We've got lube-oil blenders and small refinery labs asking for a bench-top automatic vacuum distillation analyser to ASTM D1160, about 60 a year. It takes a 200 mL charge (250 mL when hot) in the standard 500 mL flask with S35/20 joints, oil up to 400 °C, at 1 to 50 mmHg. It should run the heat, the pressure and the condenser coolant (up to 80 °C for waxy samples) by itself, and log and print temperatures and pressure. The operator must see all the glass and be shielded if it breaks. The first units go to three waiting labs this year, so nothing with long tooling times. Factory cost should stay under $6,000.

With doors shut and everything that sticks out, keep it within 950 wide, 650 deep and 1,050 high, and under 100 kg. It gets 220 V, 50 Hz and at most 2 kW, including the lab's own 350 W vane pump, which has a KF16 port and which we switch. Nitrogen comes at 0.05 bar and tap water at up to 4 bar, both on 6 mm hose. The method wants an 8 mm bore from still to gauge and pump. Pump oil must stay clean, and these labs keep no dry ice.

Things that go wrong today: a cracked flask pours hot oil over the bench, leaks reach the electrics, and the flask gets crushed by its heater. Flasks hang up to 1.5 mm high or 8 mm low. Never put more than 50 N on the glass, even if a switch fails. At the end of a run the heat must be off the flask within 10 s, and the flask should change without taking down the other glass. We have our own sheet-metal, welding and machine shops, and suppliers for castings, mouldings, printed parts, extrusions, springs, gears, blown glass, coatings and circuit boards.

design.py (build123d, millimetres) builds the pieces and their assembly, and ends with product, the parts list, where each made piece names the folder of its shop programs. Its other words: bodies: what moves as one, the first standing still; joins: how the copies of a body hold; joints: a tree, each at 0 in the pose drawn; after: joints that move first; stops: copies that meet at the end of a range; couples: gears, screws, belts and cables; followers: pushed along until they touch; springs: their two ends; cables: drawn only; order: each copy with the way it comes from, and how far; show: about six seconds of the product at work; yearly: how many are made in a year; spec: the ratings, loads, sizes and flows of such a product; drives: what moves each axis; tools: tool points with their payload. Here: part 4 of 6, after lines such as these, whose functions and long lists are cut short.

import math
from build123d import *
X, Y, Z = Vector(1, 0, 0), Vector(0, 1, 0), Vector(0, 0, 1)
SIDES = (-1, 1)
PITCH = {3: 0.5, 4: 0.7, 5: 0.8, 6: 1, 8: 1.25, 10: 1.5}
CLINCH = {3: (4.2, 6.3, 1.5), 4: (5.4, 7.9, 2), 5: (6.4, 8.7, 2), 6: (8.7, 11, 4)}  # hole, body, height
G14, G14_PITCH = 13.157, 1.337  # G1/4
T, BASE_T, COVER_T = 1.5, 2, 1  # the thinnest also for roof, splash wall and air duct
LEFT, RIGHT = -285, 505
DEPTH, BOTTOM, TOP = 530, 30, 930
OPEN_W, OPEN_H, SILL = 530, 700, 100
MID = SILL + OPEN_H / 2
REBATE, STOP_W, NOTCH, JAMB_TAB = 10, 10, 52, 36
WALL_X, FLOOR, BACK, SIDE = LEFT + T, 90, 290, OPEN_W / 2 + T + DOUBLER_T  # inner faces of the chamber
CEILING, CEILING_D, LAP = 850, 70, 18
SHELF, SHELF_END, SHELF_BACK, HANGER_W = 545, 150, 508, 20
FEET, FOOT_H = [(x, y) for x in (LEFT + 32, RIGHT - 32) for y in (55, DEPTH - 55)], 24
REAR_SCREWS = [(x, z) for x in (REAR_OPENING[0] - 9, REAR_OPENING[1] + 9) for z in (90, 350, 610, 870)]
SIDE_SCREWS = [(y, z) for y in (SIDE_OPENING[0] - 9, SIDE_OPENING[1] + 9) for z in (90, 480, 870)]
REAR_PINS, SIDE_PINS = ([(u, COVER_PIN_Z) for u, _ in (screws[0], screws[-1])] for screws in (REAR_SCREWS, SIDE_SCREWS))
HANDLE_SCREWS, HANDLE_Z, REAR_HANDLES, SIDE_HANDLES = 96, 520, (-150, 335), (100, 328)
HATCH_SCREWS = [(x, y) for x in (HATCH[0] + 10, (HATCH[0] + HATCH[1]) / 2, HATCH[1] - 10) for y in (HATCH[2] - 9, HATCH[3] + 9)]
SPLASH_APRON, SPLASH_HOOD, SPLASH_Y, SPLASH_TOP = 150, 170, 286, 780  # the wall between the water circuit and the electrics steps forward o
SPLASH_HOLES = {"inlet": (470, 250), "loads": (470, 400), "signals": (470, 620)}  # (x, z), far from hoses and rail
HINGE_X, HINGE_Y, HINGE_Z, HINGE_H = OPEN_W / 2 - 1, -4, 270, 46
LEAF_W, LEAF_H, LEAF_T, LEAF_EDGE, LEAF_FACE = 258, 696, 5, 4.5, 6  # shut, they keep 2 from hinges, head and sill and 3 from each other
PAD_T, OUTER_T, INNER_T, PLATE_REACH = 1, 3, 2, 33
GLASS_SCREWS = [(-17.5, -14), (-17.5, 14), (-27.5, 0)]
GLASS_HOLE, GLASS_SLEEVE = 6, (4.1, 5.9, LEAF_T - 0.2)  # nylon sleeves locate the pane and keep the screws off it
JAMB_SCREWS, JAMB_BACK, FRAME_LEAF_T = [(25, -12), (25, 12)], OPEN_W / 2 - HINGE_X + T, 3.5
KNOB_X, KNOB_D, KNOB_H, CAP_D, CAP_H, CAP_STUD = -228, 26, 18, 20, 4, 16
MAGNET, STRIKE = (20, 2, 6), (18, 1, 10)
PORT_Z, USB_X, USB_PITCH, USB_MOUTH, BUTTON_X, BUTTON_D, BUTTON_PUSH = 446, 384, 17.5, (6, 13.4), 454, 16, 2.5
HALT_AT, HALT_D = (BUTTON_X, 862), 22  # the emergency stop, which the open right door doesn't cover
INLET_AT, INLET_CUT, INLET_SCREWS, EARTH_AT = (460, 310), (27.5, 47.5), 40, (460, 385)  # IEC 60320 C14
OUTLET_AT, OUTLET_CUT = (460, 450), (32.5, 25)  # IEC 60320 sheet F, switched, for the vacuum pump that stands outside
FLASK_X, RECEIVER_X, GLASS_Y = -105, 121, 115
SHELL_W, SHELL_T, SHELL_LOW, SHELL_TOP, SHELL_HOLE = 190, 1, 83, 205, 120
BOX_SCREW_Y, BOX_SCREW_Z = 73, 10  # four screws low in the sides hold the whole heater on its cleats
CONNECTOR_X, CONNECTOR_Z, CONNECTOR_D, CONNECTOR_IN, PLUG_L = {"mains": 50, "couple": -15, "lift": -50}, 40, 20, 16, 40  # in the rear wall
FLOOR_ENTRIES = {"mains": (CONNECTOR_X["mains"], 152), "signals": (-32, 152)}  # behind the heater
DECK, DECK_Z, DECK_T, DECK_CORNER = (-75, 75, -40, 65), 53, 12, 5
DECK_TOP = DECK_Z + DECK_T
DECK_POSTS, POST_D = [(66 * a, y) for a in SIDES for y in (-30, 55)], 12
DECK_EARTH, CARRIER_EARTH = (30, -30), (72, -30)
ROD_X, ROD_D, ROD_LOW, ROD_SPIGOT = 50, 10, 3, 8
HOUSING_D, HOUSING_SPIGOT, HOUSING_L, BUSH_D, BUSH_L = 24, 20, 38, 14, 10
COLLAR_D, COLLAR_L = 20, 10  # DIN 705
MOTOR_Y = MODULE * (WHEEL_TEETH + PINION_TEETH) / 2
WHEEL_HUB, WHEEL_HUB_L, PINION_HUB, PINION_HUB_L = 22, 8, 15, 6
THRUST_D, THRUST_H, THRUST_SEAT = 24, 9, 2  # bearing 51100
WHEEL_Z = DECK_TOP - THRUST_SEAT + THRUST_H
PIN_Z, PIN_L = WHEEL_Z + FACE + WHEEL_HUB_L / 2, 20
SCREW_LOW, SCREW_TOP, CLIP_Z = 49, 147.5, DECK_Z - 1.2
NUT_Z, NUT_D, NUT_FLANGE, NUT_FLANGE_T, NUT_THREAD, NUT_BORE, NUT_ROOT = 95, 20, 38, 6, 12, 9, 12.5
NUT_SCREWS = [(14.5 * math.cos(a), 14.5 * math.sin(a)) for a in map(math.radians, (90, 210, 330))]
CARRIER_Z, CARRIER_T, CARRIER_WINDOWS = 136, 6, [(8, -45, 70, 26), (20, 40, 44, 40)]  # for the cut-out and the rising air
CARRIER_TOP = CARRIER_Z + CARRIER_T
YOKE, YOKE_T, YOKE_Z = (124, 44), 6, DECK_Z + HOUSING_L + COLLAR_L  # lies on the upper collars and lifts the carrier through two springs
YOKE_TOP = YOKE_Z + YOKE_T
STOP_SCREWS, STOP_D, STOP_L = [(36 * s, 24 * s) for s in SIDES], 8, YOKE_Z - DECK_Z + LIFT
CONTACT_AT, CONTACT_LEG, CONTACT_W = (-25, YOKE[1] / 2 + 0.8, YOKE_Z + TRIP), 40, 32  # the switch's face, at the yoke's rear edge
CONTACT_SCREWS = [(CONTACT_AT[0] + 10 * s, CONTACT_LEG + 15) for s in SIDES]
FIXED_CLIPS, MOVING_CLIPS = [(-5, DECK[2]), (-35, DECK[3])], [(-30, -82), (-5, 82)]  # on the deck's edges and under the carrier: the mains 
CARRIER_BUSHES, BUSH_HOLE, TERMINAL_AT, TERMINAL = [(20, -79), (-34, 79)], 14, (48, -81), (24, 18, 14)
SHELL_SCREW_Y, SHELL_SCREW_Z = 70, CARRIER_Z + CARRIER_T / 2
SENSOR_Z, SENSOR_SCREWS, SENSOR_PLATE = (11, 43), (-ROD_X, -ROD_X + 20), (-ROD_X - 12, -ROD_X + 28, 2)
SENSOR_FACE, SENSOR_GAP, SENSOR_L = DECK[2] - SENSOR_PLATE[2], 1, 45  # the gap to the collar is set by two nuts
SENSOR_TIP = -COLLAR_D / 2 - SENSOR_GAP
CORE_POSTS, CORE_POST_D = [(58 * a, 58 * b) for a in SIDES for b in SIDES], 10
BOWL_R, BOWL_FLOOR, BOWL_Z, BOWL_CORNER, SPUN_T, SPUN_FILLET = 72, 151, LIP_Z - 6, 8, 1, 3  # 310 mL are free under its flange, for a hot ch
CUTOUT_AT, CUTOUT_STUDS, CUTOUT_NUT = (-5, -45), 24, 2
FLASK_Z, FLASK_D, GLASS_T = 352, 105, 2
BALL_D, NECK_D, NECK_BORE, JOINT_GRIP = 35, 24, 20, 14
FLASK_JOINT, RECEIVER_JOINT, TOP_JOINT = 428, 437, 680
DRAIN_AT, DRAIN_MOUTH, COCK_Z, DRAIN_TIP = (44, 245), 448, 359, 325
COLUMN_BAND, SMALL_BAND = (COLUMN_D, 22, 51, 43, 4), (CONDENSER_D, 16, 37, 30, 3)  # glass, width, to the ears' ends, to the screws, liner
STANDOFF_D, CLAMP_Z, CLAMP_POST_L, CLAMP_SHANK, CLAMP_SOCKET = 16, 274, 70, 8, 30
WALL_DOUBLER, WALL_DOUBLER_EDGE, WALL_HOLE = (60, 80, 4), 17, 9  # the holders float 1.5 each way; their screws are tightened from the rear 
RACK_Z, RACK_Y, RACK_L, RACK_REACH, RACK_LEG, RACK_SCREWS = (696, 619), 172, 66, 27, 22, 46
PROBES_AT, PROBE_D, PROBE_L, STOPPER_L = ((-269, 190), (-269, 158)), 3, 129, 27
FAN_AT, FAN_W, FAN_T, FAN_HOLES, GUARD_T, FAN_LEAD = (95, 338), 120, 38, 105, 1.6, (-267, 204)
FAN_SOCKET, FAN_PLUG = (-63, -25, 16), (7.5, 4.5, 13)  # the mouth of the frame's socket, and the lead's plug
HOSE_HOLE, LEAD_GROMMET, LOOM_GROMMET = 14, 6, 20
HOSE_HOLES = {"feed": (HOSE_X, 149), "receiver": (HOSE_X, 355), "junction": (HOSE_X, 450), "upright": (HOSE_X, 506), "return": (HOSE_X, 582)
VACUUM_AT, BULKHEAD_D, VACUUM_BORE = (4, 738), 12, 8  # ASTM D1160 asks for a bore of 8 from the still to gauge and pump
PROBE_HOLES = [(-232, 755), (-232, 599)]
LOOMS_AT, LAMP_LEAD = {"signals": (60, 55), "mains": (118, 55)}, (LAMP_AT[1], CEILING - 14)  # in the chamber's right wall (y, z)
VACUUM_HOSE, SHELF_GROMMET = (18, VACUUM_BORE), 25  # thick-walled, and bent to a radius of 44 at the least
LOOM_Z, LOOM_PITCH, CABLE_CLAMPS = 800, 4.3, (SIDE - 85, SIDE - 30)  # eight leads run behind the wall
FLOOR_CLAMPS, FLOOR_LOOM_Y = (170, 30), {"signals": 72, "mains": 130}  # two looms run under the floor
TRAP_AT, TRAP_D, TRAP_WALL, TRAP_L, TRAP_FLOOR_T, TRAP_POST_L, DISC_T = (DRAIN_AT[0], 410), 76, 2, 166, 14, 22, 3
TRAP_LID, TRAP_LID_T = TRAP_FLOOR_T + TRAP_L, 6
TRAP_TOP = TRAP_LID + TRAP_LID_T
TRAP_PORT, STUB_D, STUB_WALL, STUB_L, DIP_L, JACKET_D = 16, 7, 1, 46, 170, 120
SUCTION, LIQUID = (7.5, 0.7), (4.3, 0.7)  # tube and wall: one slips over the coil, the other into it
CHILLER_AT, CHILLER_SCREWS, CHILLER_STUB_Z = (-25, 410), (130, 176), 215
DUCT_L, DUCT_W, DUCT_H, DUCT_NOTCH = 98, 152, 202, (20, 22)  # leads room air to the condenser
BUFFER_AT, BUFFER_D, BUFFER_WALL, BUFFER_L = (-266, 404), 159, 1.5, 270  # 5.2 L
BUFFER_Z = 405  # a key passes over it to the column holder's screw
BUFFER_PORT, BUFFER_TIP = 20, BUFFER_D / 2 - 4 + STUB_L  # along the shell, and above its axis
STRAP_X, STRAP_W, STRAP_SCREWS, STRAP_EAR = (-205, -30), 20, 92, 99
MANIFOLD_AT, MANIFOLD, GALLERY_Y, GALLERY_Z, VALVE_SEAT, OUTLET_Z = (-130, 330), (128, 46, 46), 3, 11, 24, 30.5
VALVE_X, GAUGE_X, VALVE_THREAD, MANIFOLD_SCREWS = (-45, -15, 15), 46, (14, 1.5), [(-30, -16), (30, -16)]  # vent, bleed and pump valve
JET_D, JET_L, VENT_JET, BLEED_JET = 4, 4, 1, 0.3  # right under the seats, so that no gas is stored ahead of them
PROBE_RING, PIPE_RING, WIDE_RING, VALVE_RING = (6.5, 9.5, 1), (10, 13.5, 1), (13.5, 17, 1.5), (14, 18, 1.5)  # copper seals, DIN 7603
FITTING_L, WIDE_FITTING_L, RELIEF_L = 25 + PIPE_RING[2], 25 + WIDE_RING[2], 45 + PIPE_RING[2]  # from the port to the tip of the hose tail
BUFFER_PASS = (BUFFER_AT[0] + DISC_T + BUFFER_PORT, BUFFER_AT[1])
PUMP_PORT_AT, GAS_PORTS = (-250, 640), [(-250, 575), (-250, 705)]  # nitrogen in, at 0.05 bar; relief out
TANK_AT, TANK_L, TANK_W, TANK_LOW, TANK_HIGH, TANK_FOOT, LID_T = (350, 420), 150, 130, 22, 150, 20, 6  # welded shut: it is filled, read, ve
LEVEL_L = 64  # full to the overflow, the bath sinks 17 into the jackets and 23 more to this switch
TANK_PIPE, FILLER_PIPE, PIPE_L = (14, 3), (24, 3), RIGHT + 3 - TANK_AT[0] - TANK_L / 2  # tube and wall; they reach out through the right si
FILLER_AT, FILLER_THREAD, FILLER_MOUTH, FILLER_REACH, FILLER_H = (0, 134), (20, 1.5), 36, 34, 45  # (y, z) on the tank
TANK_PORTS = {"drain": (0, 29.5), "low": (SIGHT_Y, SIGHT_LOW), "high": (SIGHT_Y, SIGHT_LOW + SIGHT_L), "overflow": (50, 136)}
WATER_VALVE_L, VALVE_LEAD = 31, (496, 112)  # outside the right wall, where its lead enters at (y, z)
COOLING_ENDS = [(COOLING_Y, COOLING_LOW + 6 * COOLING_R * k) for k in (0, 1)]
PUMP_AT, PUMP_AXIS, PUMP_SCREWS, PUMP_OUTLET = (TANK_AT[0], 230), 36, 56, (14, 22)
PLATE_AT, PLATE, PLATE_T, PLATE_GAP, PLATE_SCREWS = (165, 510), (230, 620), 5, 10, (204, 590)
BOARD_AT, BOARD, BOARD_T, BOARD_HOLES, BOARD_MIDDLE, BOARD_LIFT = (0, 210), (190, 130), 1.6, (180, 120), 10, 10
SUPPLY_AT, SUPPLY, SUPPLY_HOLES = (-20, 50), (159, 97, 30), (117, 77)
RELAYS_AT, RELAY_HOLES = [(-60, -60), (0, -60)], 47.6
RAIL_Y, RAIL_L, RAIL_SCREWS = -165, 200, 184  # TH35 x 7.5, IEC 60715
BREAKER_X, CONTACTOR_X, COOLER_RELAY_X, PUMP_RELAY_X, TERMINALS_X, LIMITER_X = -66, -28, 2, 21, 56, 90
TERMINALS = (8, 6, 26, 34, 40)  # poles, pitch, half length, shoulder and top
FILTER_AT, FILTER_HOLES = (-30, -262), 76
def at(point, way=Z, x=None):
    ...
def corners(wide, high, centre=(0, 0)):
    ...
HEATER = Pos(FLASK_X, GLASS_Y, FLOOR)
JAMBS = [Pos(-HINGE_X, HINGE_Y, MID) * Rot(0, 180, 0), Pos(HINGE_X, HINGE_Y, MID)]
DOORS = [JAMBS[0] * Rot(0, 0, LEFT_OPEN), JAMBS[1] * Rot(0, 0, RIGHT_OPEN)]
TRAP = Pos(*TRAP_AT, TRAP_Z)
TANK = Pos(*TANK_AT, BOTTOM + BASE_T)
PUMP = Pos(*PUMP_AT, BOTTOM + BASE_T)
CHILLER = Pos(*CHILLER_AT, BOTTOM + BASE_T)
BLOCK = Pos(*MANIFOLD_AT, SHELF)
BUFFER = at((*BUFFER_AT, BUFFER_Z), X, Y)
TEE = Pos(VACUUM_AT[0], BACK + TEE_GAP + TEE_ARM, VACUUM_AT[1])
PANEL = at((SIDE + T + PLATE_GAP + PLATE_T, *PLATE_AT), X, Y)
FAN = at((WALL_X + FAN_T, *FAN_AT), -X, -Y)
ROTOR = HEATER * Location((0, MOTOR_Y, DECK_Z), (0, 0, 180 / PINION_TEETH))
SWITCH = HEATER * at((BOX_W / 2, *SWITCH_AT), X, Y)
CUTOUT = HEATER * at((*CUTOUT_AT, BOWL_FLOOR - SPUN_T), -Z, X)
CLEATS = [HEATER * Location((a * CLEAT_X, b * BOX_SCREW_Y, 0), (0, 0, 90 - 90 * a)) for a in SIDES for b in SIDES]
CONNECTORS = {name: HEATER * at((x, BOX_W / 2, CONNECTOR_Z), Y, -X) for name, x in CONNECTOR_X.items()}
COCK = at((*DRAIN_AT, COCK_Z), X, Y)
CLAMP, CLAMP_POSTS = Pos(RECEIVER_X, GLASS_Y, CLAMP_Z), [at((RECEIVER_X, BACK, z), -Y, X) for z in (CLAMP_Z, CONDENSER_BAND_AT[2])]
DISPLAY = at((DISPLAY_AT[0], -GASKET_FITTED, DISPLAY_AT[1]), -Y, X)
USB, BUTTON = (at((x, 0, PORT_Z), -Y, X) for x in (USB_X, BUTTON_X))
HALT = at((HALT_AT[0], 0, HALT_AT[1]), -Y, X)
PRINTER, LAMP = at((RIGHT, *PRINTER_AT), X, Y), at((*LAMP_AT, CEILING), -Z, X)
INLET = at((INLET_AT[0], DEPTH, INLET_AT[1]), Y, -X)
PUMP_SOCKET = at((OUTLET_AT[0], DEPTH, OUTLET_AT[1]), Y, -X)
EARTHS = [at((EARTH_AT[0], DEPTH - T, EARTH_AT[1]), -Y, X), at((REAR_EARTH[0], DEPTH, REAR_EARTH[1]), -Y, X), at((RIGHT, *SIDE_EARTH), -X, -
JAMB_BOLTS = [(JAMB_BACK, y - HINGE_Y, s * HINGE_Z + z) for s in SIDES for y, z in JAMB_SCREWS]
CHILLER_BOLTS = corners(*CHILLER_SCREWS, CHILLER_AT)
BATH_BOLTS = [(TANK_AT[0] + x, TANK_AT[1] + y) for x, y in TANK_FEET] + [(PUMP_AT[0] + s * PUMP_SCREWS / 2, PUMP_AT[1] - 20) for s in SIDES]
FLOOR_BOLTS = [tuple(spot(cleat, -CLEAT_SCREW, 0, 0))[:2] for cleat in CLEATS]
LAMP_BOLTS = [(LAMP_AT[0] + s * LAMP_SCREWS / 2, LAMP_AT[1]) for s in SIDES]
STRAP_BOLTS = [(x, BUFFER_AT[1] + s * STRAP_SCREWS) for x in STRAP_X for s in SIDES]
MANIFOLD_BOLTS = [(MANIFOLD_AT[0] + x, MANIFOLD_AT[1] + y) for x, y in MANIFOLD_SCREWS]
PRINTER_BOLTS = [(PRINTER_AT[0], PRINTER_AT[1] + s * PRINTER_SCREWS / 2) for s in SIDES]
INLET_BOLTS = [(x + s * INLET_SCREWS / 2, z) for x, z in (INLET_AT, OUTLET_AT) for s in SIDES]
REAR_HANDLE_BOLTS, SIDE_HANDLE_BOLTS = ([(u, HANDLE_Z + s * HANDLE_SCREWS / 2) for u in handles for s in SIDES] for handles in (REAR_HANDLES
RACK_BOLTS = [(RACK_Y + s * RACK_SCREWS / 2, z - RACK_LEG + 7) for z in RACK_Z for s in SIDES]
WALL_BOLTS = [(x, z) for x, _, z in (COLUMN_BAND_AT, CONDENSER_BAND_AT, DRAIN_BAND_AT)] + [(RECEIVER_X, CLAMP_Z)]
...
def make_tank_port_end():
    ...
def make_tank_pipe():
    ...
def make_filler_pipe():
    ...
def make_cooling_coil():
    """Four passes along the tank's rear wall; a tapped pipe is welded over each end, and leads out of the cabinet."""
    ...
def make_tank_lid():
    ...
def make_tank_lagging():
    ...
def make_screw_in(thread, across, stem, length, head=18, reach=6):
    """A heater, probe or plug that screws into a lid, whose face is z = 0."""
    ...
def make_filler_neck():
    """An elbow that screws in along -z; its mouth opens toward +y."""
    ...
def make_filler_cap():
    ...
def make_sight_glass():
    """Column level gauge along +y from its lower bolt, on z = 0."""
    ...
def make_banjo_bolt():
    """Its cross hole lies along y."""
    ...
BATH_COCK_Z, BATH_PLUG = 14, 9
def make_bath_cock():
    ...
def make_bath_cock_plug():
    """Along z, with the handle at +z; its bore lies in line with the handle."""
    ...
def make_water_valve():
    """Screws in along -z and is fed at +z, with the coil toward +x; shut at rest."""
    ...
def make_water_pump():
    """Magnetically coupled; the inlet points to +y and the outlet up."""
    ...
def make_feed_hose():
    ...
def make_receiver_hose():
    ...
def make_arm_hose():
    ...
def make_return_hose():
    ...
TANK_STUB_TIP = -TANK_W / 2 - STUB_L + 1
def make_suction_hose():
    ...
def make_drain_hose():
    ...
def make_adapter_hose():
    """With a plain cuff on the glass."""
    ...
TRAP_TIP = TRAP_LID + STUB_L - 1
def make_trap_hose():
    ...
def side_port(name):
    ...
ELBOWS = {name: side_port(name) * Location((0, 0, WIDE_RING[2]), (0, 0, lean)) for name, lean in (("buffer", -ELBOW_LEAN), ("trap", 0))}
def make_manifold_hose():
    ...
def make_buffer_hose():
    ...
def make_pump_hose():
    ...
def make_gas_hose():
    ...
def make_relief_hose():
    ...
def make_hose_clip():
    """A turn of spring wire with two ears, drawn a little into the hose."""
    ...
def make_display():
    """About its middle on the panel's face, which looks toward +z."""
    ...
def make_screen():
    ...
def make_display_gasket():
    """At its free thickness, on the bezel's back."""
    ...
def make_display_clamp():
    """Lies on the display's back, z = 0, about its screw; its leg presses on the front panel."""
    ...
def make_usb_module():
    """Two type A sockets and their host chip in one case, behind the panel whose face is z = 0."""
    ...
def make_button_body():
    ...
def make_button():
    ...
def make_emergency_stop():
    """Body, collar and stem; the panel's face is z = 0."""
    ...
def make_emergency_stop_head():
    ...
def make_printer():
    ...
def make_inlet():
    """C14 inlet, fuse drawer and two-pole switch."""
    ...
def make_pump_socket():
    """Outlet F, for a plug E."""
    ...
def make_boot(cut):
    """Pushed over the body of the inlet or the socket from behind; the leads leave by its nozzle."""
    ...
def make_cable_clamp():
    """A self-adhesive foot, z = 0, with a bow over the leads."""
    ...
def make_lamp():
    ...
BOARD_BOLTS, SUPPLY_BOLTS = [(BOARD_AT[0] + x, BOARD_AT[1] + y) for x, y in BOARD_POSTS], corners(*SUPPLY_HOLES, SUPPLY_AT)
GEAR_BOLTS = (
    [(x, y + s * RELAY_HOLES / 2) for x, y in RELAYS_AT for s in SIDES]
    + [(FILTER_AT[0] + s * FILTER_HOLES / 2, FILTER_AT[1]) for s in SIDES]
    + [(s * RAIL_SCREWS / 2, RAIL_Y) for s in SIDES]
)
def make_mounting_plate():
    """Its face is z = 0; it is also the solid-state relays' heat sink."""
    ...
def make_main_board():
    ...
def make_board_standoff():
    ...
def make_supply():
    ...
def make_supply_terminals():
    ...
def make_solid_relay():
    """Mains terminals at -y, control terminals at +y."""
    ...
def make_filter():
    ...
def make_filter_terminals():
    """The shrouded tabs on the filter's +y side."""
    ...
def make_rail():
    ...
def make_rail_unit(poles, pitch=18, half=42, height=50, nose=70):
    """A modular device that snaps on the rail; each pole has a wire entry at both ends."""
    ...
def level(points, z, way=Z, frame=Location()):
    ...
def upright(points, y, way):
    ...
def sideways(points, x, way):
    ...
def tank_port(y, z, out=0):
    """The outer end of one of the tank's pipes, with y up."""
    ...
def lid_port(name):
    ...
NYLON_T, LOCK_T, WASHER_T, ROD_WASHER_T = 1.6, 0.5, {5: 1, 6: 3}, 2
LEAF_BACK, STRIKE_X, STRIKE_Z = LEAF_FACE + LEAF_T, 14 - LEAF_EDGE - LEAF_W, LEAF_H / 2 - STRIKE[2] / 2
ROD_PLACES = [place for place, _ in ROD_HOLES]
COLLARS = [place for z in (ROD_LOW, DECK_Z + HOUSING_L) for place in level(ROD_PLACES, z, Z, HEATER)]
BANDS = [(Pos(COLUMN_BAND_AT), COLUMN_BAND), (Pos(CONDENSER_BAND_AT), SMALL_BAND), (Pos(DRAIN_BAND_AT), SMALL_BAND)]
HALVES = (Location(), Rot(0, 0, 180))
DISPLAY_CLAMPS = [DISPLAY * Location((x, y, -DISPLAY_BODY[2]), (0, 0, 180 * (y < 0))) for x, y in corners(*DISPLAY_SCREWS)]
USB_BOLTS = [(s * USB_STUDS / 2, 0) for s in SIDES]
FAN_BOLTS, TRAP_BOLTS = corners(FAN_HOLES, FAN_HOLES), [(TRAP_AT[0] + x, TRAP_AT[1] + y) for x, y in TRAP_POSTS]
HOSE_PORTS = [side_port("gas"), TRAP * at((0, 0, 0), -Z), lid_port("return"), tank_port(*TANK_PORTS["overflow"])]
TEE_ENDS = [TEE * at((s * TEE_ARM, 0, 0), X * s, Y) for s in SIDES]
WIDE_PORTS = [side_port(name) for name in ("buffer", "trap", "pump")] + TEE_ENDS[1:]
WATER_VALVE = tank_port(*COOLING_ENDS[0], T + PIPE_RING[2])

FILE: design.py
TAP_PORTS = [WATER_VALVE * Pos(0, 0, WATER_VALVE_L), tank_port(*COOLING_ENDS[1], T)]  # tap water in and out
STILL_GAUGE, BATH_COCK, FILLER = TEE_ENDS[0] * Pos(0, 0, WIDE_RING[2]), tank_port(*TANK_PORTS["drain"], PIPE_RING[2]), tank_port(*FILLER_AT)
BATH_PLUG_AT, JETS = BATH_COCK * at((0, 0, BATH_COCK_Z), Y, X), [BLOCK * Pos(x, GALLERY_Y, VALVE_SEAT - 0.3) for x in (VENT_X, BLEED_X)]
LEAD_CLIPS = [  # fixed and moving in front, then behind
    place for s, fixed, moving in zip(SIDES, FIXED_CLIPS, MOVING_CLIPS) for place in (HEATER * at((*fixed, DECK_Z + DECK_T / 2), Y * s, X * -s), HEATER * at((*moving, CARRIER_Z), -Z, X * s))
]
CONTACT, HEATER_TERMINALS = HEATER * at(CONTACT_AT, Y, X), HEATER * Pos(*TERMINAL_AT, CARRIER_TOP)
GAUGE_PORT, PROBE_PORT, VALVE_PORTS = BLOCK * Pos(GAUGE_X, GALLERY_Y, MANIFOLD[2]), TRAP * Pos(*TRAP_PROBE, TRAP_TOP), [BLOCK * Pos(x, GALLERY_Y, MANIFOLD[2]) for x in VALVE_X]
GAUGE, TRAP_SENSOR, VALVES = GAUGE_PORT * Pos(0, 0, PIPE_RING[2]), PROBE_PORT * Pos(0, 0, PROBE_RING[2]), [port * Pos(0, 0, VALVE_RING[2]) for port in VALVE_PORTS]
HOSE_CLIPS = [TANK * at((0, TANK_STUB_TIP + 10, PUMP_AXIS), Y, X), PUMP * at((0, 44, PUMP_AXIS), Y, X), PUMP * Pos(*PUMP_OUTLET, PUMP_AXIS + 36), lid_port("return") * Pos(0, 0, FITTING_L - 10)]
WALL_DOUBLERS = [at((x, BACK + T, z), Y, X if z < SHELF else -X) for x, z in WALL_BOLTS]  # each runs away from the shelf
WALL_BACK = BACK + T + WALL_DOUBLER[2]
TAGS = [
    *[EARTHS[0] * Location((0, 0, 1 + k), (0, 0, 150 + 90 * k)) for k in (0, 1)],
    HEATER * Location((*DECK_EARTH, DECK_TOP), (0, 0, -90)), HEATER * at((*CARRIER_EARTH, CARRIER_Z), -Z, -Y),
    *[stud * Location((0, 0, 1), (0, 0, -90)) for stud in EARTHS[1:]],
]

if __name__ == "__main__":
    cap = {size: make_cap_screw(*size) for size in ((3, 6), (3, 8), (3, 16), (3, 20), (4, 6), (4, 8), (4, 10), (4, 12), (4, 16), (4, 30), (5, 8), (5, 12), (5, 20), (5, 50), (6, 10), (6, 16))}
    dome = {size: make_button_screw(*size) for size in ((3, 6), (3, 8), (4, 6), (4, 8), (4, 10), (4, 12), (5, 10))}
    nut, clinch = {d: make_nut(d) for d in (3, 4, 10)}, {d: make_clinch_nut(d) for d in CLINCH}
    washer, rod_washer, nylon = {5: sleeve(5.3, 10, WASHER_T[5]), 6: sleeve(6.4, 17, WASHER_T[6])}, sleeve(5.3, 15, ROD_WASHER_T), sleeve(6.4, 12, NYLON_T)
    hinges = [Pos(0, 0, s * HINGE_Z) for s in SIDES]
    jamb, doubler, door_rail, rack, foot_stud, foot_base, foot_nut = make_jamb(), make_hinge_doubler(), make_door_rail(), make_probe_rack(), make_foot_stud(), make_foot_base(), make_nut(10, 16, 5)
    glass, frame_leaf, glass_leaf, back_plate, pad = make_door_glass(), make_hinge_frame_leaf(), make_hinge_glass_leaf(), make_hinge_back_plate(), make_hinge_pad()
    knob, knob_cap, strike, magnet = make_knob(), make_knob_cap(), make_slab(STRIKE), make_slab(MAGNET)
    deck_post, core_post, housing, bush, guide_rod, collar = make_deck_post(), make_core_post(), make_bush_housing(), sleeve(ROD_D + 0.02, BUSH_D + 0.04, BUSH_L, 0.3), make_guide_rod(), make_collar()
    end_switch, switch_nut, collar_screw, cutout_stud, fan_screw = make_end_switch(), make_nut(8, 13, 4), make_set_screw(5, 6), make_weld_stud(3, 8), make_tapping_screw(5.5, 9.5)
    cleat, heater_socket, heater_plug, socket_nut, carrier_grommet = make_heater_cleat(), make_heater_socket(), make_heater_plug(), make_nut(CONNECTOR_D, 23, 3), make_grommet(BUSH_HOLE, 10, 16.5, 2, CARRIER_T)
    glass_sleeve, clamp_post, post_screw, elbow, splash_grommet = sleeve(*GLASS_SLEEVE), make_clamp_post(), make_set_screw(4, 5), make_vacuum_elbow(), make_grommet(LOOM_GROMMET, 15, 23, 2, COVER_T)
    clip, column_band, small_band, column_liner, small_liner = make_pinch_clip(), make_column_band(), make_small_band(), make_liner(COLUMN_BAND), make_liner(SMALL_BAND)
    hose_grommet, lead_grommet, loom_grommet = make_grommet(HOSE_HOLE, 10, 18, 2), make_grommet(LEAD_GROMMET, 4, 9, 1.5), make_grommet(LOOM_GROMMET, 15, 23, 2)
    stub, trap_post, strap, valve, fitting, wide_fitting = make_vacuum_stub(), make_trap_post(), make_strap(), make_valve(), make_hose_fitting(), make_hose_fitting(G14, 17, 10.4, VACUUM_BORE)
    cover_pin, handle, stop_screw, heater_spring, lead_clip, gas_port = make_cover_pin(), make_handle(), make_stop_screw(), make_heater_spring(), make_lead_clip(), make_gas_port()
    buffer_end, tank_pipe, banjo_bolt, wide_ring, one_pole = make_buffer_end(), make_tank_pipe(), make_banjo_bolt(), sleeve(*WIDE_RING), make_rail_unit(1)
    display_clamp, usb_stud, weld_bush, tag = make_display_clamp(), make_weld_stud(3, 10), sleeve(5, 14, PLATE_GAP), make_earth_tag()
    lock_washer, filter_terminals, earth_stud, cable_clamp = sleeve(4.3, 8, LOCK_T), make_filter_terminals(), make_weld_stud(4, 10), make_cable_clamp()
    air_duct, wall_doubler, pipe_ring, valve_ring, hose_clip = make_air_duct(), make_wall_doubler(), sleeve(*PIPE_RING), sleeve(*VALVE_RING), make_hose_clip()
    board_standoff, solid_relay, two_poles, bulkhead_nut = make_board_standoff(), make_solid_relay(), make_rail_unit(2), make_nut(BULKHEAD_D, 18, 6)
    assembly = Compound(children=[
        Location() * make_base(),  # Base-1
        Location() * make_front_panel(),  # Front panel-1
        Location() * make_rear_frame(),  # Rear frame-1
        Location() * make_roof(),  # Roof-1
        Location() * make_left_side(),  # Left side-1
        Location() * make_right_side(),  # Right side-1
        Location() * make_chamber_wall(),  # Chamber wall-1
        Location() * make_splash_wall(),  # Splash wall-1
        Location() * make_chamber_floor(),  # Chamber floor-1
        Location() * make_chamber_ceiling(),  # Chamber ceiling-1
        Location() * make_shelf(),  # Shelf-1
        Location() * make_shelf_hanger(),  # Shelf hanger-1
        Location() * make_rear_cover(),  # Rear cover-1
        Location() * make_side_cover(),  # Side cover-1
        *[place * cover_pin for place in upright(REAR_PINS, DEPTH, Y) + sideways(SIDE_PINS, RIGHT, X)],  # Cover pin
        *[place * handle for place in [at((x, DEPTH + COVER_T, HANDLE_Z), Y, Z) for x in REAR_HANDLES] + [at((RIGHT + COVER_T, y, HANDLE_Z), X, Z) for y in SIDE_HANDLES]],  # Cover handle
        *[place * cap[4, 8] for place in upright(REAR_HANDLE_BOLTS, DEPTH, -Y) + sideways(SIDE_HANDLE_BOLTS, RIGHT, -X)],  # Handle screw
        Location() * make_hatch(),  # Hatch-1
        *[place * clinch[4] for place in level(HATCH_SCREWS, BOTTOM + BASE_T)],  # Hatch nut
        *[place * dome[4, 6] for place in level(HATCH_SCREWS, BOTTOM - COVER_T, -Z)],  # Hatch screw
        Location() * make_corner_post(),  # Corner post-1
        *[Pos(WALL_X + DUCT_L / 2, CHILLER_AT[1], BOTTOM + BASE_T) * half * air_duct for half in HALVES],  # Air duct
        *[place * wall_doubler for place in WALL_DOUBLERS],  # Wall doubler
        *[place * jamb for place in JAMBS],  # Jamb
        *[Pos(0, 0, MID) * Rot(0, turn, 0) * Pos(0, 0, OPEN_H / 2) * door_rail for turn in (0, 180)],  # Door rail
        *[place * clinch[6] for place in level(CHILLER_BOLTS, BOTTOM, -Z)],  # Chiller nut
        *[place * clinch[4] for place in level(BATH_BOLTS, BOTTOM, -Z)],  # Bath nut
        *[place * clinch[5] for place in level(FLOOR_BOLTS, FLOOR - T, -Z)],  # Floor nut
        *[place * clinch[3] for place in level(LAMP_BOLTS, CEILING + T)],  # Lamp nut
        *[place * clinch[5] for place in level(STRAP_BOLTS, SHELF) + level(MANIFOLD_BOLTS, SHELF - T, -Z)],  # Shelf nut
        *[place * hinge * doubler for place in JAMBS for hinge in hinges],  # Hinge doubler
        *[place * clinch[4] for place in upright(REAR_SCREWS, DEPTH - T, -Y)],  # Rear nut
        *[place * clinch[3] for place in upright(INLET_BOLTS, DEPTH - T, -Y)],  # Inlet nut
        *[place * clinch[4] for place in sideways(SIDE_SCREWS, RIGHT - T, -X)],  # Side nut
        *[place * clinch[3] for place in sideways(PRINTER_BOLTS, RIGHT - T, -X)],  # Printer nut
        *[place * dome[4, 6] for place in upright(REAR_SCREWS, DEPTH + COVER_T, Y)],  # Rear screw
        *[place * dome[4, 6] for place in sideways(SIDE_SCREWS, RIGHT + COVER_T, X)],  # Side screw
        *[place * nut[10] for place in level(FEET, BOTTOM + BASE_T)],  # Weld nut
        *[place * foot_nut for place in level(FEET, BOTTOM, -Z)],  # Foot nut
        *[place * foot_stud for place in level(FEET, FOOT_H)],  # Foot stud
        *[place * foot_base for place in level(FEET, FOOT_H)],  # Foot base
        *[place * hose_grommet for place in upright(HOSE_HOLES.values(), BACK, -Y)],  # Hose grommet
        *[place * lead_grommet for place in upright(PROBE_HOLES, BACK, -Y) + sideways([LAMP_LEAD], SIDE, -X) + level([FAN_LEAD], FLOOR) + sideways([VALVE_LEAD], RIGHT, X)],  # Lead grommet
        *[place * loom_grommet for place in sideways(LOOMS_AT.values(), SIDE, -X) + level(FLOOR_ENTRIES.values(), 0, Z, HEATER)],  # Loom grommet
        Pos(*BUFFER_PASS, SHELF) * make_grommet(SHELF_GROMMET, 19, 30, 2),  # Shelf grommet-1
        *[place * splash_grommet for place in upright(SPLASH_HOLES.values(), SPLASH_Y, -Y)],  # Splash grommet
        at((PUMP_AT[0], SPLASH_APRON, BOTTOM + BASE_T + PUMP_AXIS), -Y) * make_grommet(LEAD_GROMMET, 3.4, 9, 1.5, COVER_T),  # Apron grommet-1
        *[place * glass for place in DOORS],  # Door glass
        *[place * hinge * frame_leaf for place in JAMBS for hinge in hinges],  # Hinge frame leaf
        *[place * hinge * glass_leaf for place in DOORS for hinge in hinges],  # Hinge glass leaf
        *[place * hinge * Pos(0, LEAF_FACE - PAD_T, 0) * pad for place in DOORS for hinge in hinges],  # Outer pad
        *[place * hinge * Pos(0, LEAF_BACK, 0) * pad for place in DOORS for hinge in hinges],  # Inner pad
        *[place * hinge * Pos(0, LEAF_BACK + PAD_T, 0) * back_plate for place in DOORS for hinge in hinges],  # Hinge back plate
        *[place * hinge * seat * dome[4, 12] for place in DOORS for hinge in hinges for seat in upright(GLASS_SCREWS, LEAF_BACK + PAD_T + INNER_T, Y)],  # Glass screw
        *[place * hinge * seat * glass_sleeve for place in DOORS for hinge in hinges for seat in upright(GLASS_SCREWS, LEAF_FACE, Y)],  # Glass sleeve
        *[place * at(p, -X) * Pos(0, 0, T + FRAME_LEAF_T) * dome[4, 10] for place in JAMBS for p in JAMB_BOLTS],  # Hinge screw
        *[place * at((KNOB_X, LEAF_FACE - NYLON_T, 0), -Y) * knob for place in DOORS],  # Knob
        *[place * at((KNOB_X, LEAF_BACK + NYLON_T, 0), Y) * knob_cap for place in DOORS],  # Knob cap
        *[place * at((KNOB_X, y, 0), way) * nylon for place in DOORS for y, way in ((LEAF_FACE, -Y), (LEAF_BACK, Y))],  # Knob washer
        *[place * Pos(STRIKE_X, LEAF_BACK, s * STRIKE_Z) * strike for place in DOORS for s in SIDES],  # Strike
        *[place * Pos(STRIKE_X, LEAF_BACK + STRIKE[1], s * (OPEN_H - STOP_W) / 2) * magnet for place in JAMBS for s in SIDES],  # Door magnet
        HEATER * make_heater_base(),  # Heater base-1
        *[place * cleat for place in CLEATS],  # Heater cleat
        *[place * cap[5, 8] for place in level(FLOOR_BOLTS, FLOOR + T)],  # Cleat screw
        *[place * at((-T, 0, BOX_SCREW_Z), -X) * clinch[4] for place in CLEATS],  # Cleat nut
        *[place * at((T, 0, BOX_SCREW_Z), X) * dome[4, 8] for place in CLEATS],  # Heater screw
        CONNECTORS["mains"] * heater_socket,  # Mains connector-1
        CONNECTORS["couple"] * heater_socket,  # Thermocouple connector-1
        CONNECTORS["lift"] * heater_socket,  # Lift connector-1
        *[place * at((0, 0, -T), -Z, X) * socket_nut for place in CONNECTORS.values()],  # Connector nut
        CONNECTORS["mains"] * heater_plug,  # Mains plug-1
        CONNECTORS["couple"] * heater_plug,  # Thermocouple plug-1
        CONNECTORS["lift"] * heater_plug,  # Lift plug-1
        SWITCH * make_rocker_switch(),  # Heater switch-1
        *[place * deck_post for place in level(DECK_POSTS, T, Z, HEATER)],  # Deck post
        *[place * dome[5, 10] for place in level(DECK_POSTS, 0, -Z, HEATER)],  # Post screw
        HEATER * Pos(0, 0, DECK_Z) * make_deck(),  # Deck-1
        *[place * cap[5, 20] for place in level(DECK_POSTS, DECK_TOP, Z, HEATER)],  # Deck screw
        *[place * housing for place in level(ROD_PLACES, DECK_Z, Z, HEATER)],  # Bush housing
        *[place * bush for place in level(ROD_PLACES + [(0, 0)], DECK_Z, Z, HEATER) + level(ROD_PLACES, DECK_Z + HOUSING_L - BUSH_L, Z, HEATER)],  # Bush
        HEATER * Pos(0, 0, WHEEL_Z - THRUST_H) * make_thrust_race(),  # Thrust race-1
        HEATER * at((0, 0, WHEEL_Z), -Z) * make_thrust_washer(),  # Thrust shaft washer-1
        HEATER * make_lead_screw(),  # Lead screw-1
        HEATER * Pos(0, 0, CLIP_Z) * make_circlip(),  # Circlip-1
        HEATER * Pos(0, 0, WHEEL_Z) * make_wheel(),  # Wheel-1
        HEATER * at((-PIN_L / 2, 0, PIN_Z), X) * make_spring_pin(),  # Wheel pin-1
        HEATER * Pos(0, MOTOR_Y, DECK_Z) * make_motor(),  # Lift motor-1
        ROTOR * make_motor_shaft(),  # Motor shaft-1
        ROTOR * Pos(0, 0, WHEEL_Z - DECK_Z) * make_pinion(),  # Pinion-1
        ROTOR * at((0, 7, WHEEL_Z - DECK_Z - PINION_HUB_L / 2), Y) * make_set_screw(3, 5),  # Pinion screw-1
        *[place * cap[3, 16] for place in level(MOTOR_BOLTS, DECK_TOP, Z, HEATER)],  # Motor screw
        HEATER * Pos(0, DECK[2], 0) * make_sensor_plate(),  # Sensor plate-1
        *[HEATER * at((x, SENSOR_FACE, DECK_Z + DECK_T / 2), -Y) * cap[4, 8] for x in SENSOR_SCREWS],  # Sensor plate screw
        *[HEATER * at((-ROD_X, SENSOR_TIP, z), -Y, X) * end_switch for z in SENSOR_Z],  # End switch
        *[HEATER * at((-ROD_X, y, z), way, X) * switch_nut for y, way in ((DECK[2], Y), (SENSOR_FACE, -Y)) for z in SENSOR_Z],  # End switch nut
        *[place * guide_rod for place in level(ROD_PLACES, ROD_LOW, Z, HEATER)],  # Guide rod
        *[place * collar for place in COLLARS],  # Collar
        *[place * at((0, ROD_R + 6, COLLAR_L / 2), Y) * collar_screw for place in COLLARS],  # Collar screw
        HEATER * Pos(0, 0, NUT_Z) * make_lift_nut(),  # Lift nut-1
        HEATER * Pos(0, 0, CARRIER_Z) * make_carrier(),  # Carrier-1
        HEATER * Pos(0, 0, YOKE_Z) * make_yoke(),  # Yoke-1
        *[place * cap[4, 12] for place in level(NUT_SCREWS, YOKE_TOP, Z, HEATER)],  # Lift nut screw
        *[place * stop_screw for place in level(STOP_SCREWS, YOKE_Z, -Z, HEATER)],  # Stop screw
        *[place * heater_spring for place in level(ROD_PLACES, YOKE_TOP, Z, HEATER)],  # Heater spring
        HEATER * make_contact_bracket(),  # Contact bracket-1
        *[place * cap[4, 8] for place in level(CONTACT_SCREWS, CARRIER_Z - T, -Z, HEATER)],  # Contact bracket screw
        CONTACT * end_switch,  # Contact switch-1
        *[HEATER * at((CONTACT_AT[0], y, CONTACT_AT[2]), way, X) * switch_nut for y, way in ((CONTACT_LEG, -Y), (CONTACT_LEG + T, Y))],  # Contact switch nut
        *[place * lead_clip for place in LEAD_CLIPS],  # Lead clip
        *[place * Pos(0, 0, 1.6) * cap[4, 8] for place in LEAD_CLIPS],  # Lead clip screw
        *[place * carrier_grommet for place in level(CARRIER_BUSHES, CARRIER_TOP, Z, HEATER)],  # Carrier grommet
        HEATER_TERMINALS * make_heater_terminals(),  # Heater terminals-1
        HEATER_TERMINALS * Pos(0, 0, TERMINAL[2]) * cap[3, 20],  # Heater terminal screw-1
        *[place * rod_washer for place in level(ROD_PLACES, CARRIER_TOP, Z, HEATER)],  # Rod washer
        *[place * cap[5, 12] for place in level(ROD_PLACES, CARRIER_TOP + ROD_WASHER_T, Z, HEATER)],  # Rod screw
        *[place * core_post for place in level(CORE_POSTS, CARRIER_TOP, Z, HEATER)],  # Core post
        *[place * cap[4, 16] for place in level(CORE_POSTS, CARRIER_Z, -Z, HEATER)],  # Core post screw
        HEATER * make_bowl(),  # Bowl-1
        *[place * cutout_stud for place in level(CUTOUT_BOLTS, BOWL_FLOOR - SPUN_T, -Z, HEATER)],  # Cut-out stud
        CUTOUT * make_cutout(),  # Cut-out-1
        *[place * nut[3] for place in level(CUTOUT_BOLTS, BOWL_FLOOR - SPUN_T - CUTOUT_NUT, -Z, HEATER)],  # Cut-out nut
        HEATER * make_insulating_cup(),  # Insulating cup-1
        HEATER * make_mantle(),  # Mantle-1
        HEATER * make_thermocouple(),  # Mantle thermocouple-1
        HEATER * make_upper_ring(),  # Upper ring-1
        *[place * cap[4, 10] for place in level(CORE_POSTS, BOWL_Z, Z, HEATER)],  # Core screw
        HEATER * make_heater_shell(),  # Heater shell-1
        *[HEATER * at((s * SHELL_W / 2, e * SHELL_SCREW_Y, SHELL_SCREW_Z), X * s) * dome[3, 8] for s in SIDES for e in SIDES],  # Shell screw
        HEATER * Pos(0, 0, SHELL_TOP) * make_top_plate(),  # Top plate-1
        Pos(FLASK_X, GLASS_Y, FLASK_Z) * make_flask(),  # Flask-1
        Pos(FLASK_X, GLASS_Y, 0) * make_column(),  # Column-1
        Pos(FLASK_X, GLASS_Y, 0) * make_column_jacket(),  # Column jacket-1
        Pos(RECEIVER_X, GLASS_Y, 0) * make_receiver(),  # Receiver-1
        Pos(RECEIVER_X, GLASS_Y, 0) * make_adapter(),  # Vacuum adapter-1
        *[Pos(x, GLASS_Y, z - JOINT_GRIP / 2) * clip for x, z in ((FLASK_X, FLASK_JOINT), (RECEIVER_X, RECEIVER_JOINT), (RECEIVER_X, TOP_JOINT))],  # Pinch clip
        Pos(*DRAIN_AT, 0) * make_drain_vessel(),  # Drain vessel-1
        Pos(*DRAIN_AT, DRAIN_MOUTH) * make_drain_stopper(),  # Drain stopper-1
        COCK * make_cock_plug(),  # Cock plug-1

        COCK * at((0, 0, -COCK_L / 2 - 0.05), -Z) * make_cock_nut(),  # Cock nut-1
        *[BANDS[0][0] * half * column_band for half in HALVES],  # Column band
        *[BANDS[0][0] * half * column_liner for half in HALVES],  # Column liner
        *[place * half * small_band for place, _ in BANDS[1:] for half in HALVES],  # Small band
        *[place * half * small_liner for place, _ in BANDS[1:] for half in HALVES],  # Small liner
        *[place * at((s * band[3], -T, 0), -Y) * cap[4, 8] for place, band in BANDS for s in SIDES],  # Band screw
        *[place * at((s * band[3], T, 0), Y, X) * nut[4] for place, band in BANDS for s in SIDES],  # Band nut
        upright(WALL_BOLTS, BACK, -Y)[0] * make_column_standoff(),  # Column standoff-1
        CLAMP_POSTS[1] * Pos(0, 0, SHANK_END) * make_condenser_standoff(),  # Condenser standoff-1
        upright(WALL_BOLTS, BACK, -Y)[2] * make_drain_standoff(),  # Drain standoff-1
        *[place * clamp_post for place in CLAMP_POSTS],  # Clamp post
        *[place * at((CLAMP_SHANK / 2 + 5, 0, CLAMP_SET_Z), X) * post_screw for place in CLAMP_POSTS],  # Clamp post screw
        *[place * washer[6] for place in upright(WALL_BOLTS, WALL_BACK, Y)],  # Wall washer
        *[place * cap[6, 16] for place in upright(WALL_BOLTS, WALL_BACK + WASHER_T[6], Y)],  # Wall screw
        CLAMP * make_receiver_clamp(),  # Receiver clamp-1
        CLAMP * make_clamp_sleeves(),  # Clamp sleeves-1
        CLAMP * at((30, CLAMP_BODY, 0), X) * make_thumb_knob(),  # Clamp knob-1
        *[Pos(WALL_X, RACK_Y, z) * rack for z in RACK_Z],  # Probe rack
        *[place * dome[3, 6] for place in sideways(RACK_BOLTS, LEFT, -X)],  # Rack screw
        *[place * nut[3] for place in sideways(RACK_BOLTS, WALL_X + T, X)],  # Rack nut
        Pos(*PROBES_AT[0], RACK_Z[0]) * make_probe(STOPPER_L),  # Vapour probe-1
        Pos(*PROBES_AT[0], RACK_Z[0]) * make_probe_stopper(),  # Probe stopper-1
        Pos(*PROBES_AT[1], RACK_Z[0]) * make_probe(),  # Liquid probe-1
        FAN * make_fan_frame(),  # Fan frame-1
        FAN * make_fan_rotor(),  # Fan rotor-1
        FAN * at(FAN_SOCKET, -X, Z) * make_fan_plug(),  # Fan plug-1
        FAN * Rot(180, 0, 0) * make_fan_guard(),  # Fan guard-1
        *[place * fan_screw for place in level(FAN_BOLTS, -GUARD_T, -Z, FAN) + level(FAN_BOLTS, FAN_T + T, Z, FAN)],  # Fan screw
        at((VACUUM_AT[0], BACK, VACUUM_AT[1]), -Y) * make_wall_fitting(),  # Wall fitting-1
        at((PUMP_PORT_AT[0], DEPTH, PUMP_PORT_AT[1]), Y) * make_pump_port(),  # Pump port-1
        *[place * gas_port for place in upright(GAS_PORTS, DEPTH, Y)],  # Gas port
        *[place * bulkhead_nut for place in upright([PUMP_PORT_AT, *GAS_PORTS], DEPTH - T, -Y)],  # Bulkhead nut
        upright([VACUUM_AT], BACK + T, Y)[0] * make_nut(G14, 19, 5),  # Wall fitting nut-1
        TEE * make_gauge_tee(),  # Gauge tee-1
        STILL_GAUGE * make_still_gauge(),  # Still gauge-1
        TRAP * make_trap_floor(),  # Trap floor-1
        TRAP * Pos(0, 0, TRAP_FLOOR_T) * make_trap_can(),  # Trap can-1
        TRAP * Pos(0, 0, TRAP_LID) * make_trap_lid(),  # Trap lid-1
        TRAP * Pos(TRAP_PORT, 0, TRAP_TIP - DIP_L) * make_dip_tube(),  # Dip tube-1
        *[place * stub for place in (TRAP * Pos(-TRAP_PORT, 0, TRAP_TIP - STUB_L), Pos(*BUFFER_PASS, BUFFER_Z + BUFFER_TIP - STUB_L))],  # Vacuum stub
        TANK * at((0, TANK_STUB_TIP, PUMP_AXIS), Y) * make_hose_stub(),  # Hose stub-1
        PROBE_PORT * sleeve(*PROBE_RING),  # Probe seal-1
        TRAP_SENSOR * make_screw_in(6, 10, 3, 100, reach=7),  # Trap probe-1
        TRAP * make_trap_coil(),  # Trap coil-1
        TRAP * make_trap_jacket(),  # Trap lagging-1
        *[place * trap_post for place in level(TRAP_BOLTS, SHELF)],  # Trap post
        *[place * cap[4, 30] for place in level(TRAP_BOLTS, SHELF - T, -Z)],  # Trap screw
        BUFFER * Pos(0, 0, DISC_T) * make_buffer_shell(),  # Buffer shell-1
        *[BUFFER * Pos(0, 0, z) * buffer_end for z in (0, DISC_T + BUFFER_L)],  # Buffer end
        *[Pos(x, BUFFER_AT[1], SHELF - T) * strap for x in STRAP_X],  # Strap
        *[place * cap[5, 8] for place in level(STRAP_BOLTS, SHELF - 2 * T, -Z)],  # Strap screw
        BLOCK * make_manifold(),  # Manifold-1
        *[place * cap[5, 50] for place in level(MANIFOLD_SCREWS, MANIFOLD[2], Z, BLOCK)],  # Manifold screw
        *[place * valve_ring for place in VALVE_PORTS],  # Valve seal
        *[place * valve for place in VALVES],  # Solenoid valve
        JETS[0] * make_jet(VENT_JET),  # Vent jet-1
        JETS[1] * make_jet(BLEED_JET),  # Bleed jet-1
        *[place * pipe_ring for place in HOSE_PORTS + [GAUGE_PORT, side_port("relief"), side_port("link")] + [tank_port(*TANK_PORTS[name]) for name in ("drain", "low", "high")] + [tank_port(*COOLING_ENDS[0], T)] + TAP_PORTS],  # Port seal
        *[place * wide_ring for place in WIDE_PORTS + TEE_ENDS[:1]],  # Wide port seal
        *[place * elbow for place in ELBOWS.values()],  # Vacuum elbow
        *[place * Pos(0, 0, WIDE_RING[2]) * wide_fitting for place in WIDE_PORTS[2:]],  # Vacuum fitting
        GAUGE * make_gauge(),  # Vacuum sensor-1
        side_port("relief") * Pos(0, 0, PIPE_RING[2]) * make_relief_valve(),  # Relief valve-1
        side_port("link") * Pos(0, 0, PIPE_RING[2]) * make_port_plug(),  # Port plug-1
        *[place * Pos(0, 0, PIPE_RING[2]) * fitting for place in HOSE_PORTS + TAP_PORTS],  # Hose fitting
        CHILLER * make_chiller_frame(),  # Condenser-1
        CHILLER * make_compressor(),  # Compressor-1
        CHILLER * make_compressor_box(),  # Compressor terminals-1
        CHILLER * make_chiller_pipes(),  # Chiller pipes-1
        *[place * cap[6, 10] for place in level(CHILLER_BOLTS, BOTTOM + BASE_T + 2)],  # Chiller screw
        Location() * make_liquid_line(),  # Liquid line-1
        Location() * make_suction_line(),  # Suction line-1
        Location() * line_lagging(0, LIQUID),  # Liquid line lagging-1
        Location() * line_lagging(1, SUCTION),  # Suction line lagging-1
        TANK * make_tank_body(),  # Tank body-1
        TANK * HALVES[1] * make_tank_end(),  # Tank end-1
        TANK * make_tank_port_end(),  # Tank port end-1
        *[tank_port(*p, out - PIPE_L) * tank_pipe for spots, out in ((TANK_PORTS.values(), 0), (COOLING_ENDS, T)) for p in spots],  # Tank pipe
        tank_port(*FILLER_AT, -PIPE_L) * make_filler_pipe(),  # Filler pipe-1
        TANK * make_cooling_coil(),  # Cooling coil-1
        WATER_VALVE * make_water_valve(),  # Water valve-1
        TANK * make_tank_lagging(),  # Tank lagging-1
        TANK * Pos(0, 0, TANK_HIGH) * make_tank_lid(),  # Tank lid-1
        lid_port("heater") * make_screw_in(16, 24, 12, 125, 7),  # Bath heater-1
        lid_port("heater") * revolved(capsule(16, 7, 22, 2)),  # Bath heater terminals-1
        lid_port("probe") * make_screw_in(8, 13, 4, 100),  # Bath probe-1
        lid_port("level") * make_screw_in(8, 13, 6, LEVEL_L),  # Level sensor-1
        FILLER * make_filler_neck(),  # Filler neck-1
        FILLER * at((0, FILLER_H, FILLER_REACH), Y) * make_filler_cap(),  # Filler cap-1
        tank_port(*TANK_PORTS["low"], PIPE_RING[2]) * make_sight_glass(),  # Sight glass-1
        *[tank_port(*TANK_PORTS[name], PIPE_RING[2] + 16) * banjo_bolt for name in ("low", "high")],  # Banjo bolt
        BATH_COCK * make_bath_cock(),  # Bath cock-1
        BATH_PLUG_AT * make_bath_cock_plug(),  # Bath cock plug-1
        PUMP * make_water_pump(),  # Water pump-1
        *[place * cap[4, 8] for place in level(BATH_BOLTS[:4], BOTTOM + BASE_T + T) + level(BATH_BOLTS[4:], BOTTOM + BASE_T + 3)],  # Bath screw
        Location() * make_suction_hose(),  # Suction hose-1
        Location() * make_feed_hose(),  # Feed hose-1
        Location() * make_receiver_hose(),  # Receiver hose-1
        Location() * make_arm_hose(),  # Arm hose-1
        Location() * make_return_hose(),  # Return hose-1
        Location() * make_drain_hose(),  # Drain hose-1
        Location() * make_adapter_hose(),  # Adapter hose-1
        Location() * make_trap_hose(),  # Trap hose-1
        Location() * make_manifold_hose(),  # Manifold hose-1
        Location() * make_buffer_hose(),  # Buffer hose-1
        Location() * make_pump_hose(),  # Pump hose-1
        Location() * make_gas_hose(),  # Gas hose-1
        Location() * make_relief_hose(),  # Relief hose-1
        *[place * hose_clip for place in HOSE_CLIPS],  # Hose clip
        *[place * cable_clamp for place in [at((x, BACK + T, LOOM_Z + 3.5 * LOOM_PITCH), Y, X) for x in CABLE_CLAMPS] + [at((x, y, FLOOR - T), -Z, X) for y in FLOOR_LOOM_Y.values() for x in FLOOR_CLAMPS]],  # Cable clamp
        DISPLAY * make_display_gasket(),  # Display gasket-1
        DISPLAY * make_display(),  # Display-1
        DISPLAY * make_screen(),  # Display screen-1
        *[place * display_clamp for place in DISPLAY_CLAMPS],  # Display clamp
        *[place * at((0, 0, -T), -Z) * cap[4, 8] for place in DISPLAY_CLAMPS],  # Display screw
        USB * make_usb_module(),  # USB module-1
        *[place * usb_stud for place in level(USB_BOLTS, -T, -Z, USB)],  # USB stud
        *[place * nut[3] for place in level(USB_BOLTS, -T - 4, -Z, USB)],  # USB nut
        BUTTON * make_button_body(),  # Power button body-1
        BUTTON * make_button(),  # Power button-1
        BUTTON * at((0, 0, -T), -Z) * make_nut(BUTTON_D, 18, 3),  # Power button nut-1
        HALT * make_emergency_stop(),  # Emergency stop-1
        HALT * make_emergency_stop_head(),  # Emergency stop head-1
        HALT * at((0, 0, -T), -Z) * make_nut(HALT_D, 27, 3),  # Emergency stop nut-1
        PRINTER * make_printer(),  # Printer-1
        *[place * dome[3, 8] for place in sideways(PRINTER_BOLTS, RIGHT + 3, X)],  # Printer screw
        INLET * make_inlet(),  # Mains inlet-1
        PUMP_SOCKET * make_pump_socket(),  # Pump socket-1
        INLET * make_boot(INLET_CUT),  # Inlet boot-1
        PUMP_SOCKET * make_boot(OUTLET_CUT),  # Socket boot-1
        *[place * dome[3, 8] for place in upright(INLET_BOLTS, DEPTH + 3, Y)],  # Inlet screw
        LAMP * make_lamp(),  # Chamber lamp-1
        *[place * dome[3, 6] for place in level(LAMP_BOLTS, CEILING - 2, -Z)],  # Lamp screw
        *[place * earth_stud for place in EARTHS],  # Earth stud
        *[place * tag for place in TAGS],  # Earth tag
        *[place * lock_washer for place in [tag_place * Pos(0, 0, 1) for tag_place in TAGS[1:]] + level(GEAR_BOLTS[4:], 1, Z, PANEL)],  # Earth washer
        *[place * Pos(0, 0, 1 + LOCK_T) * nut[4] for place in TAGS[1:2] + TAGS[4:]],  # Earth nut
        *[place * Pos(0, 0, 1 + LOCK_T) * cap[4, 6] for place in TAGS[2:4]],  # Earth screw
        *[place * weld_bush for place in level(corners(*PLATE_SCREWS), -PLATE_T - PLATE_GAP, Z, PANEL)],  # Weld bush
        PANEL * make_mounting_plate(),  # Mounting plate-1
        *[place * washer[5] for place in level(corners(*PLATE_SCREWS), 0, Z, PANEL)],  # Plate washer
        *[place * cap[5, 12] for place in level(corners(*PLATE_SCREWS), WASHER_T[5], Z, PANEL)],  # Plate screw
        *[place * board_standoff for place in level(BOARD_BOLTS, 0, Z, PANEL)],  # Board standoff
        PANEL * Pos(*BOARD_AT, BOARD_LIFT) * make_main_board(),  # Main board-1
        *[place * cap[3, 6] for place in level(BOARD_BOLTS, BOARD_LIFT + BOARD_T, Z, PANEL)],  # Board screw
        PANEL * Pos(SUPPLY_AT) * make_supply(),  # Power supply-1
        PANEL * Pos(SUPPLY_AT) * make_supply_terminals(),  # Supply terminals-1
        *[place * cap[3, 8] for place in level(SUPPLY_BOLTS, -PLATE_T, -Z, PANEL)],  # Supply screw
        *[PANEL * Pos(p) * solid_relay for p in RELAYS_AT],  # Solid-state relay
        PANEL * Pos(FILTER_AT) * make_filter(),  # Mains filter-1
        *[PANEL * Pos(FILTER_AT) * half * filter_terminals for half in HALVES],  # Filter terminals
        PANEL * Pos(0, RAIL_Y) * make_rail(),  # Rail-1
        *[place * cap[4, 8] for place in level(GEAR_BOLTS[:4], 3, Z, PANEL) + level(GEAR_BOLTS[4:], 1 + LOCK_T, Z, PANEL)],  # Gear screw
        PANEL * Pos(BREAKER_X, RAIL_Y) * two_poles,  # Breaker-1
        PANEL * Pos(CONTACTOR_X, RAIL_Y) * two_poles,  # Contactor-1
        PANEL * Pos(COOLER_RELAY_X, RAIL_Y) * one_pole,  # Cooler relay-1
        PANEL * Pos(PUMP_RELAY_X, RAIL_Y) * one_pole,  # Pump relay-1
        PANEL * Pos(LIMITER_X, RAIL_Y) * one_pole,  # Mantle limiter-1
        PANEL * Pos(TERMINALS_X, RAIL_Y) * make_rail_unit(*TERMINALS),  # Terminal block-1
    ])


# ---------------------------------------------------------------- product

def each(name, last, first=1):
    return [f"{name}-{k}" for k in range(first, last + 1)]


def names(*copies):
    return [name for copy in copies for name in ([copy] if isinstance(copy, str) else copy)]


def xyz(vector):
    return [round(c, 4) + 0.0 for c in Vector(vector)]


def made(material, finish, *pieces, **more):
    return {name: {"folder": name.lower().replace(" ", "_").replace("-", "_"), "material": material, "finish": finish, **more} for name in pieces}


def standard(size, *pieces, **more):
    return {name: {"bought": size, **more} for name in pieces}


def unit(name, material, finish, grams, *threads, **more):
    return {"bought": name, "material": material, "finish": finish, "grams": grams, **({"threads": list(threads)} if threads else {}), **more}


def thread(d, start, end, pitch=None, male=False):
    return {"male": male, "d": d, "pitch": pitch or PITCH[d], "from": xyz(start), "to": xyz(end)}


def male(d, start, end, pitch=None):
    return thread(d, (0, 0, start), (0, 0, end), pitch, True)


def holes(d, points, start, end):
    return [thread(d, (*p, start), (*p, end)) for p in points]


def tubing(size, kind, **lengths):
    d, bore = size
    return {
        name.capitalize() + " hose": unit(f"silicone {kind} hose {d} x {bore}, {length} long", "silicone rubber", SILICONE, round(length * (d**2 - bore**2) * 0.00092), flexible=True, tube=d)
        for name, length in lengths.items()
    }
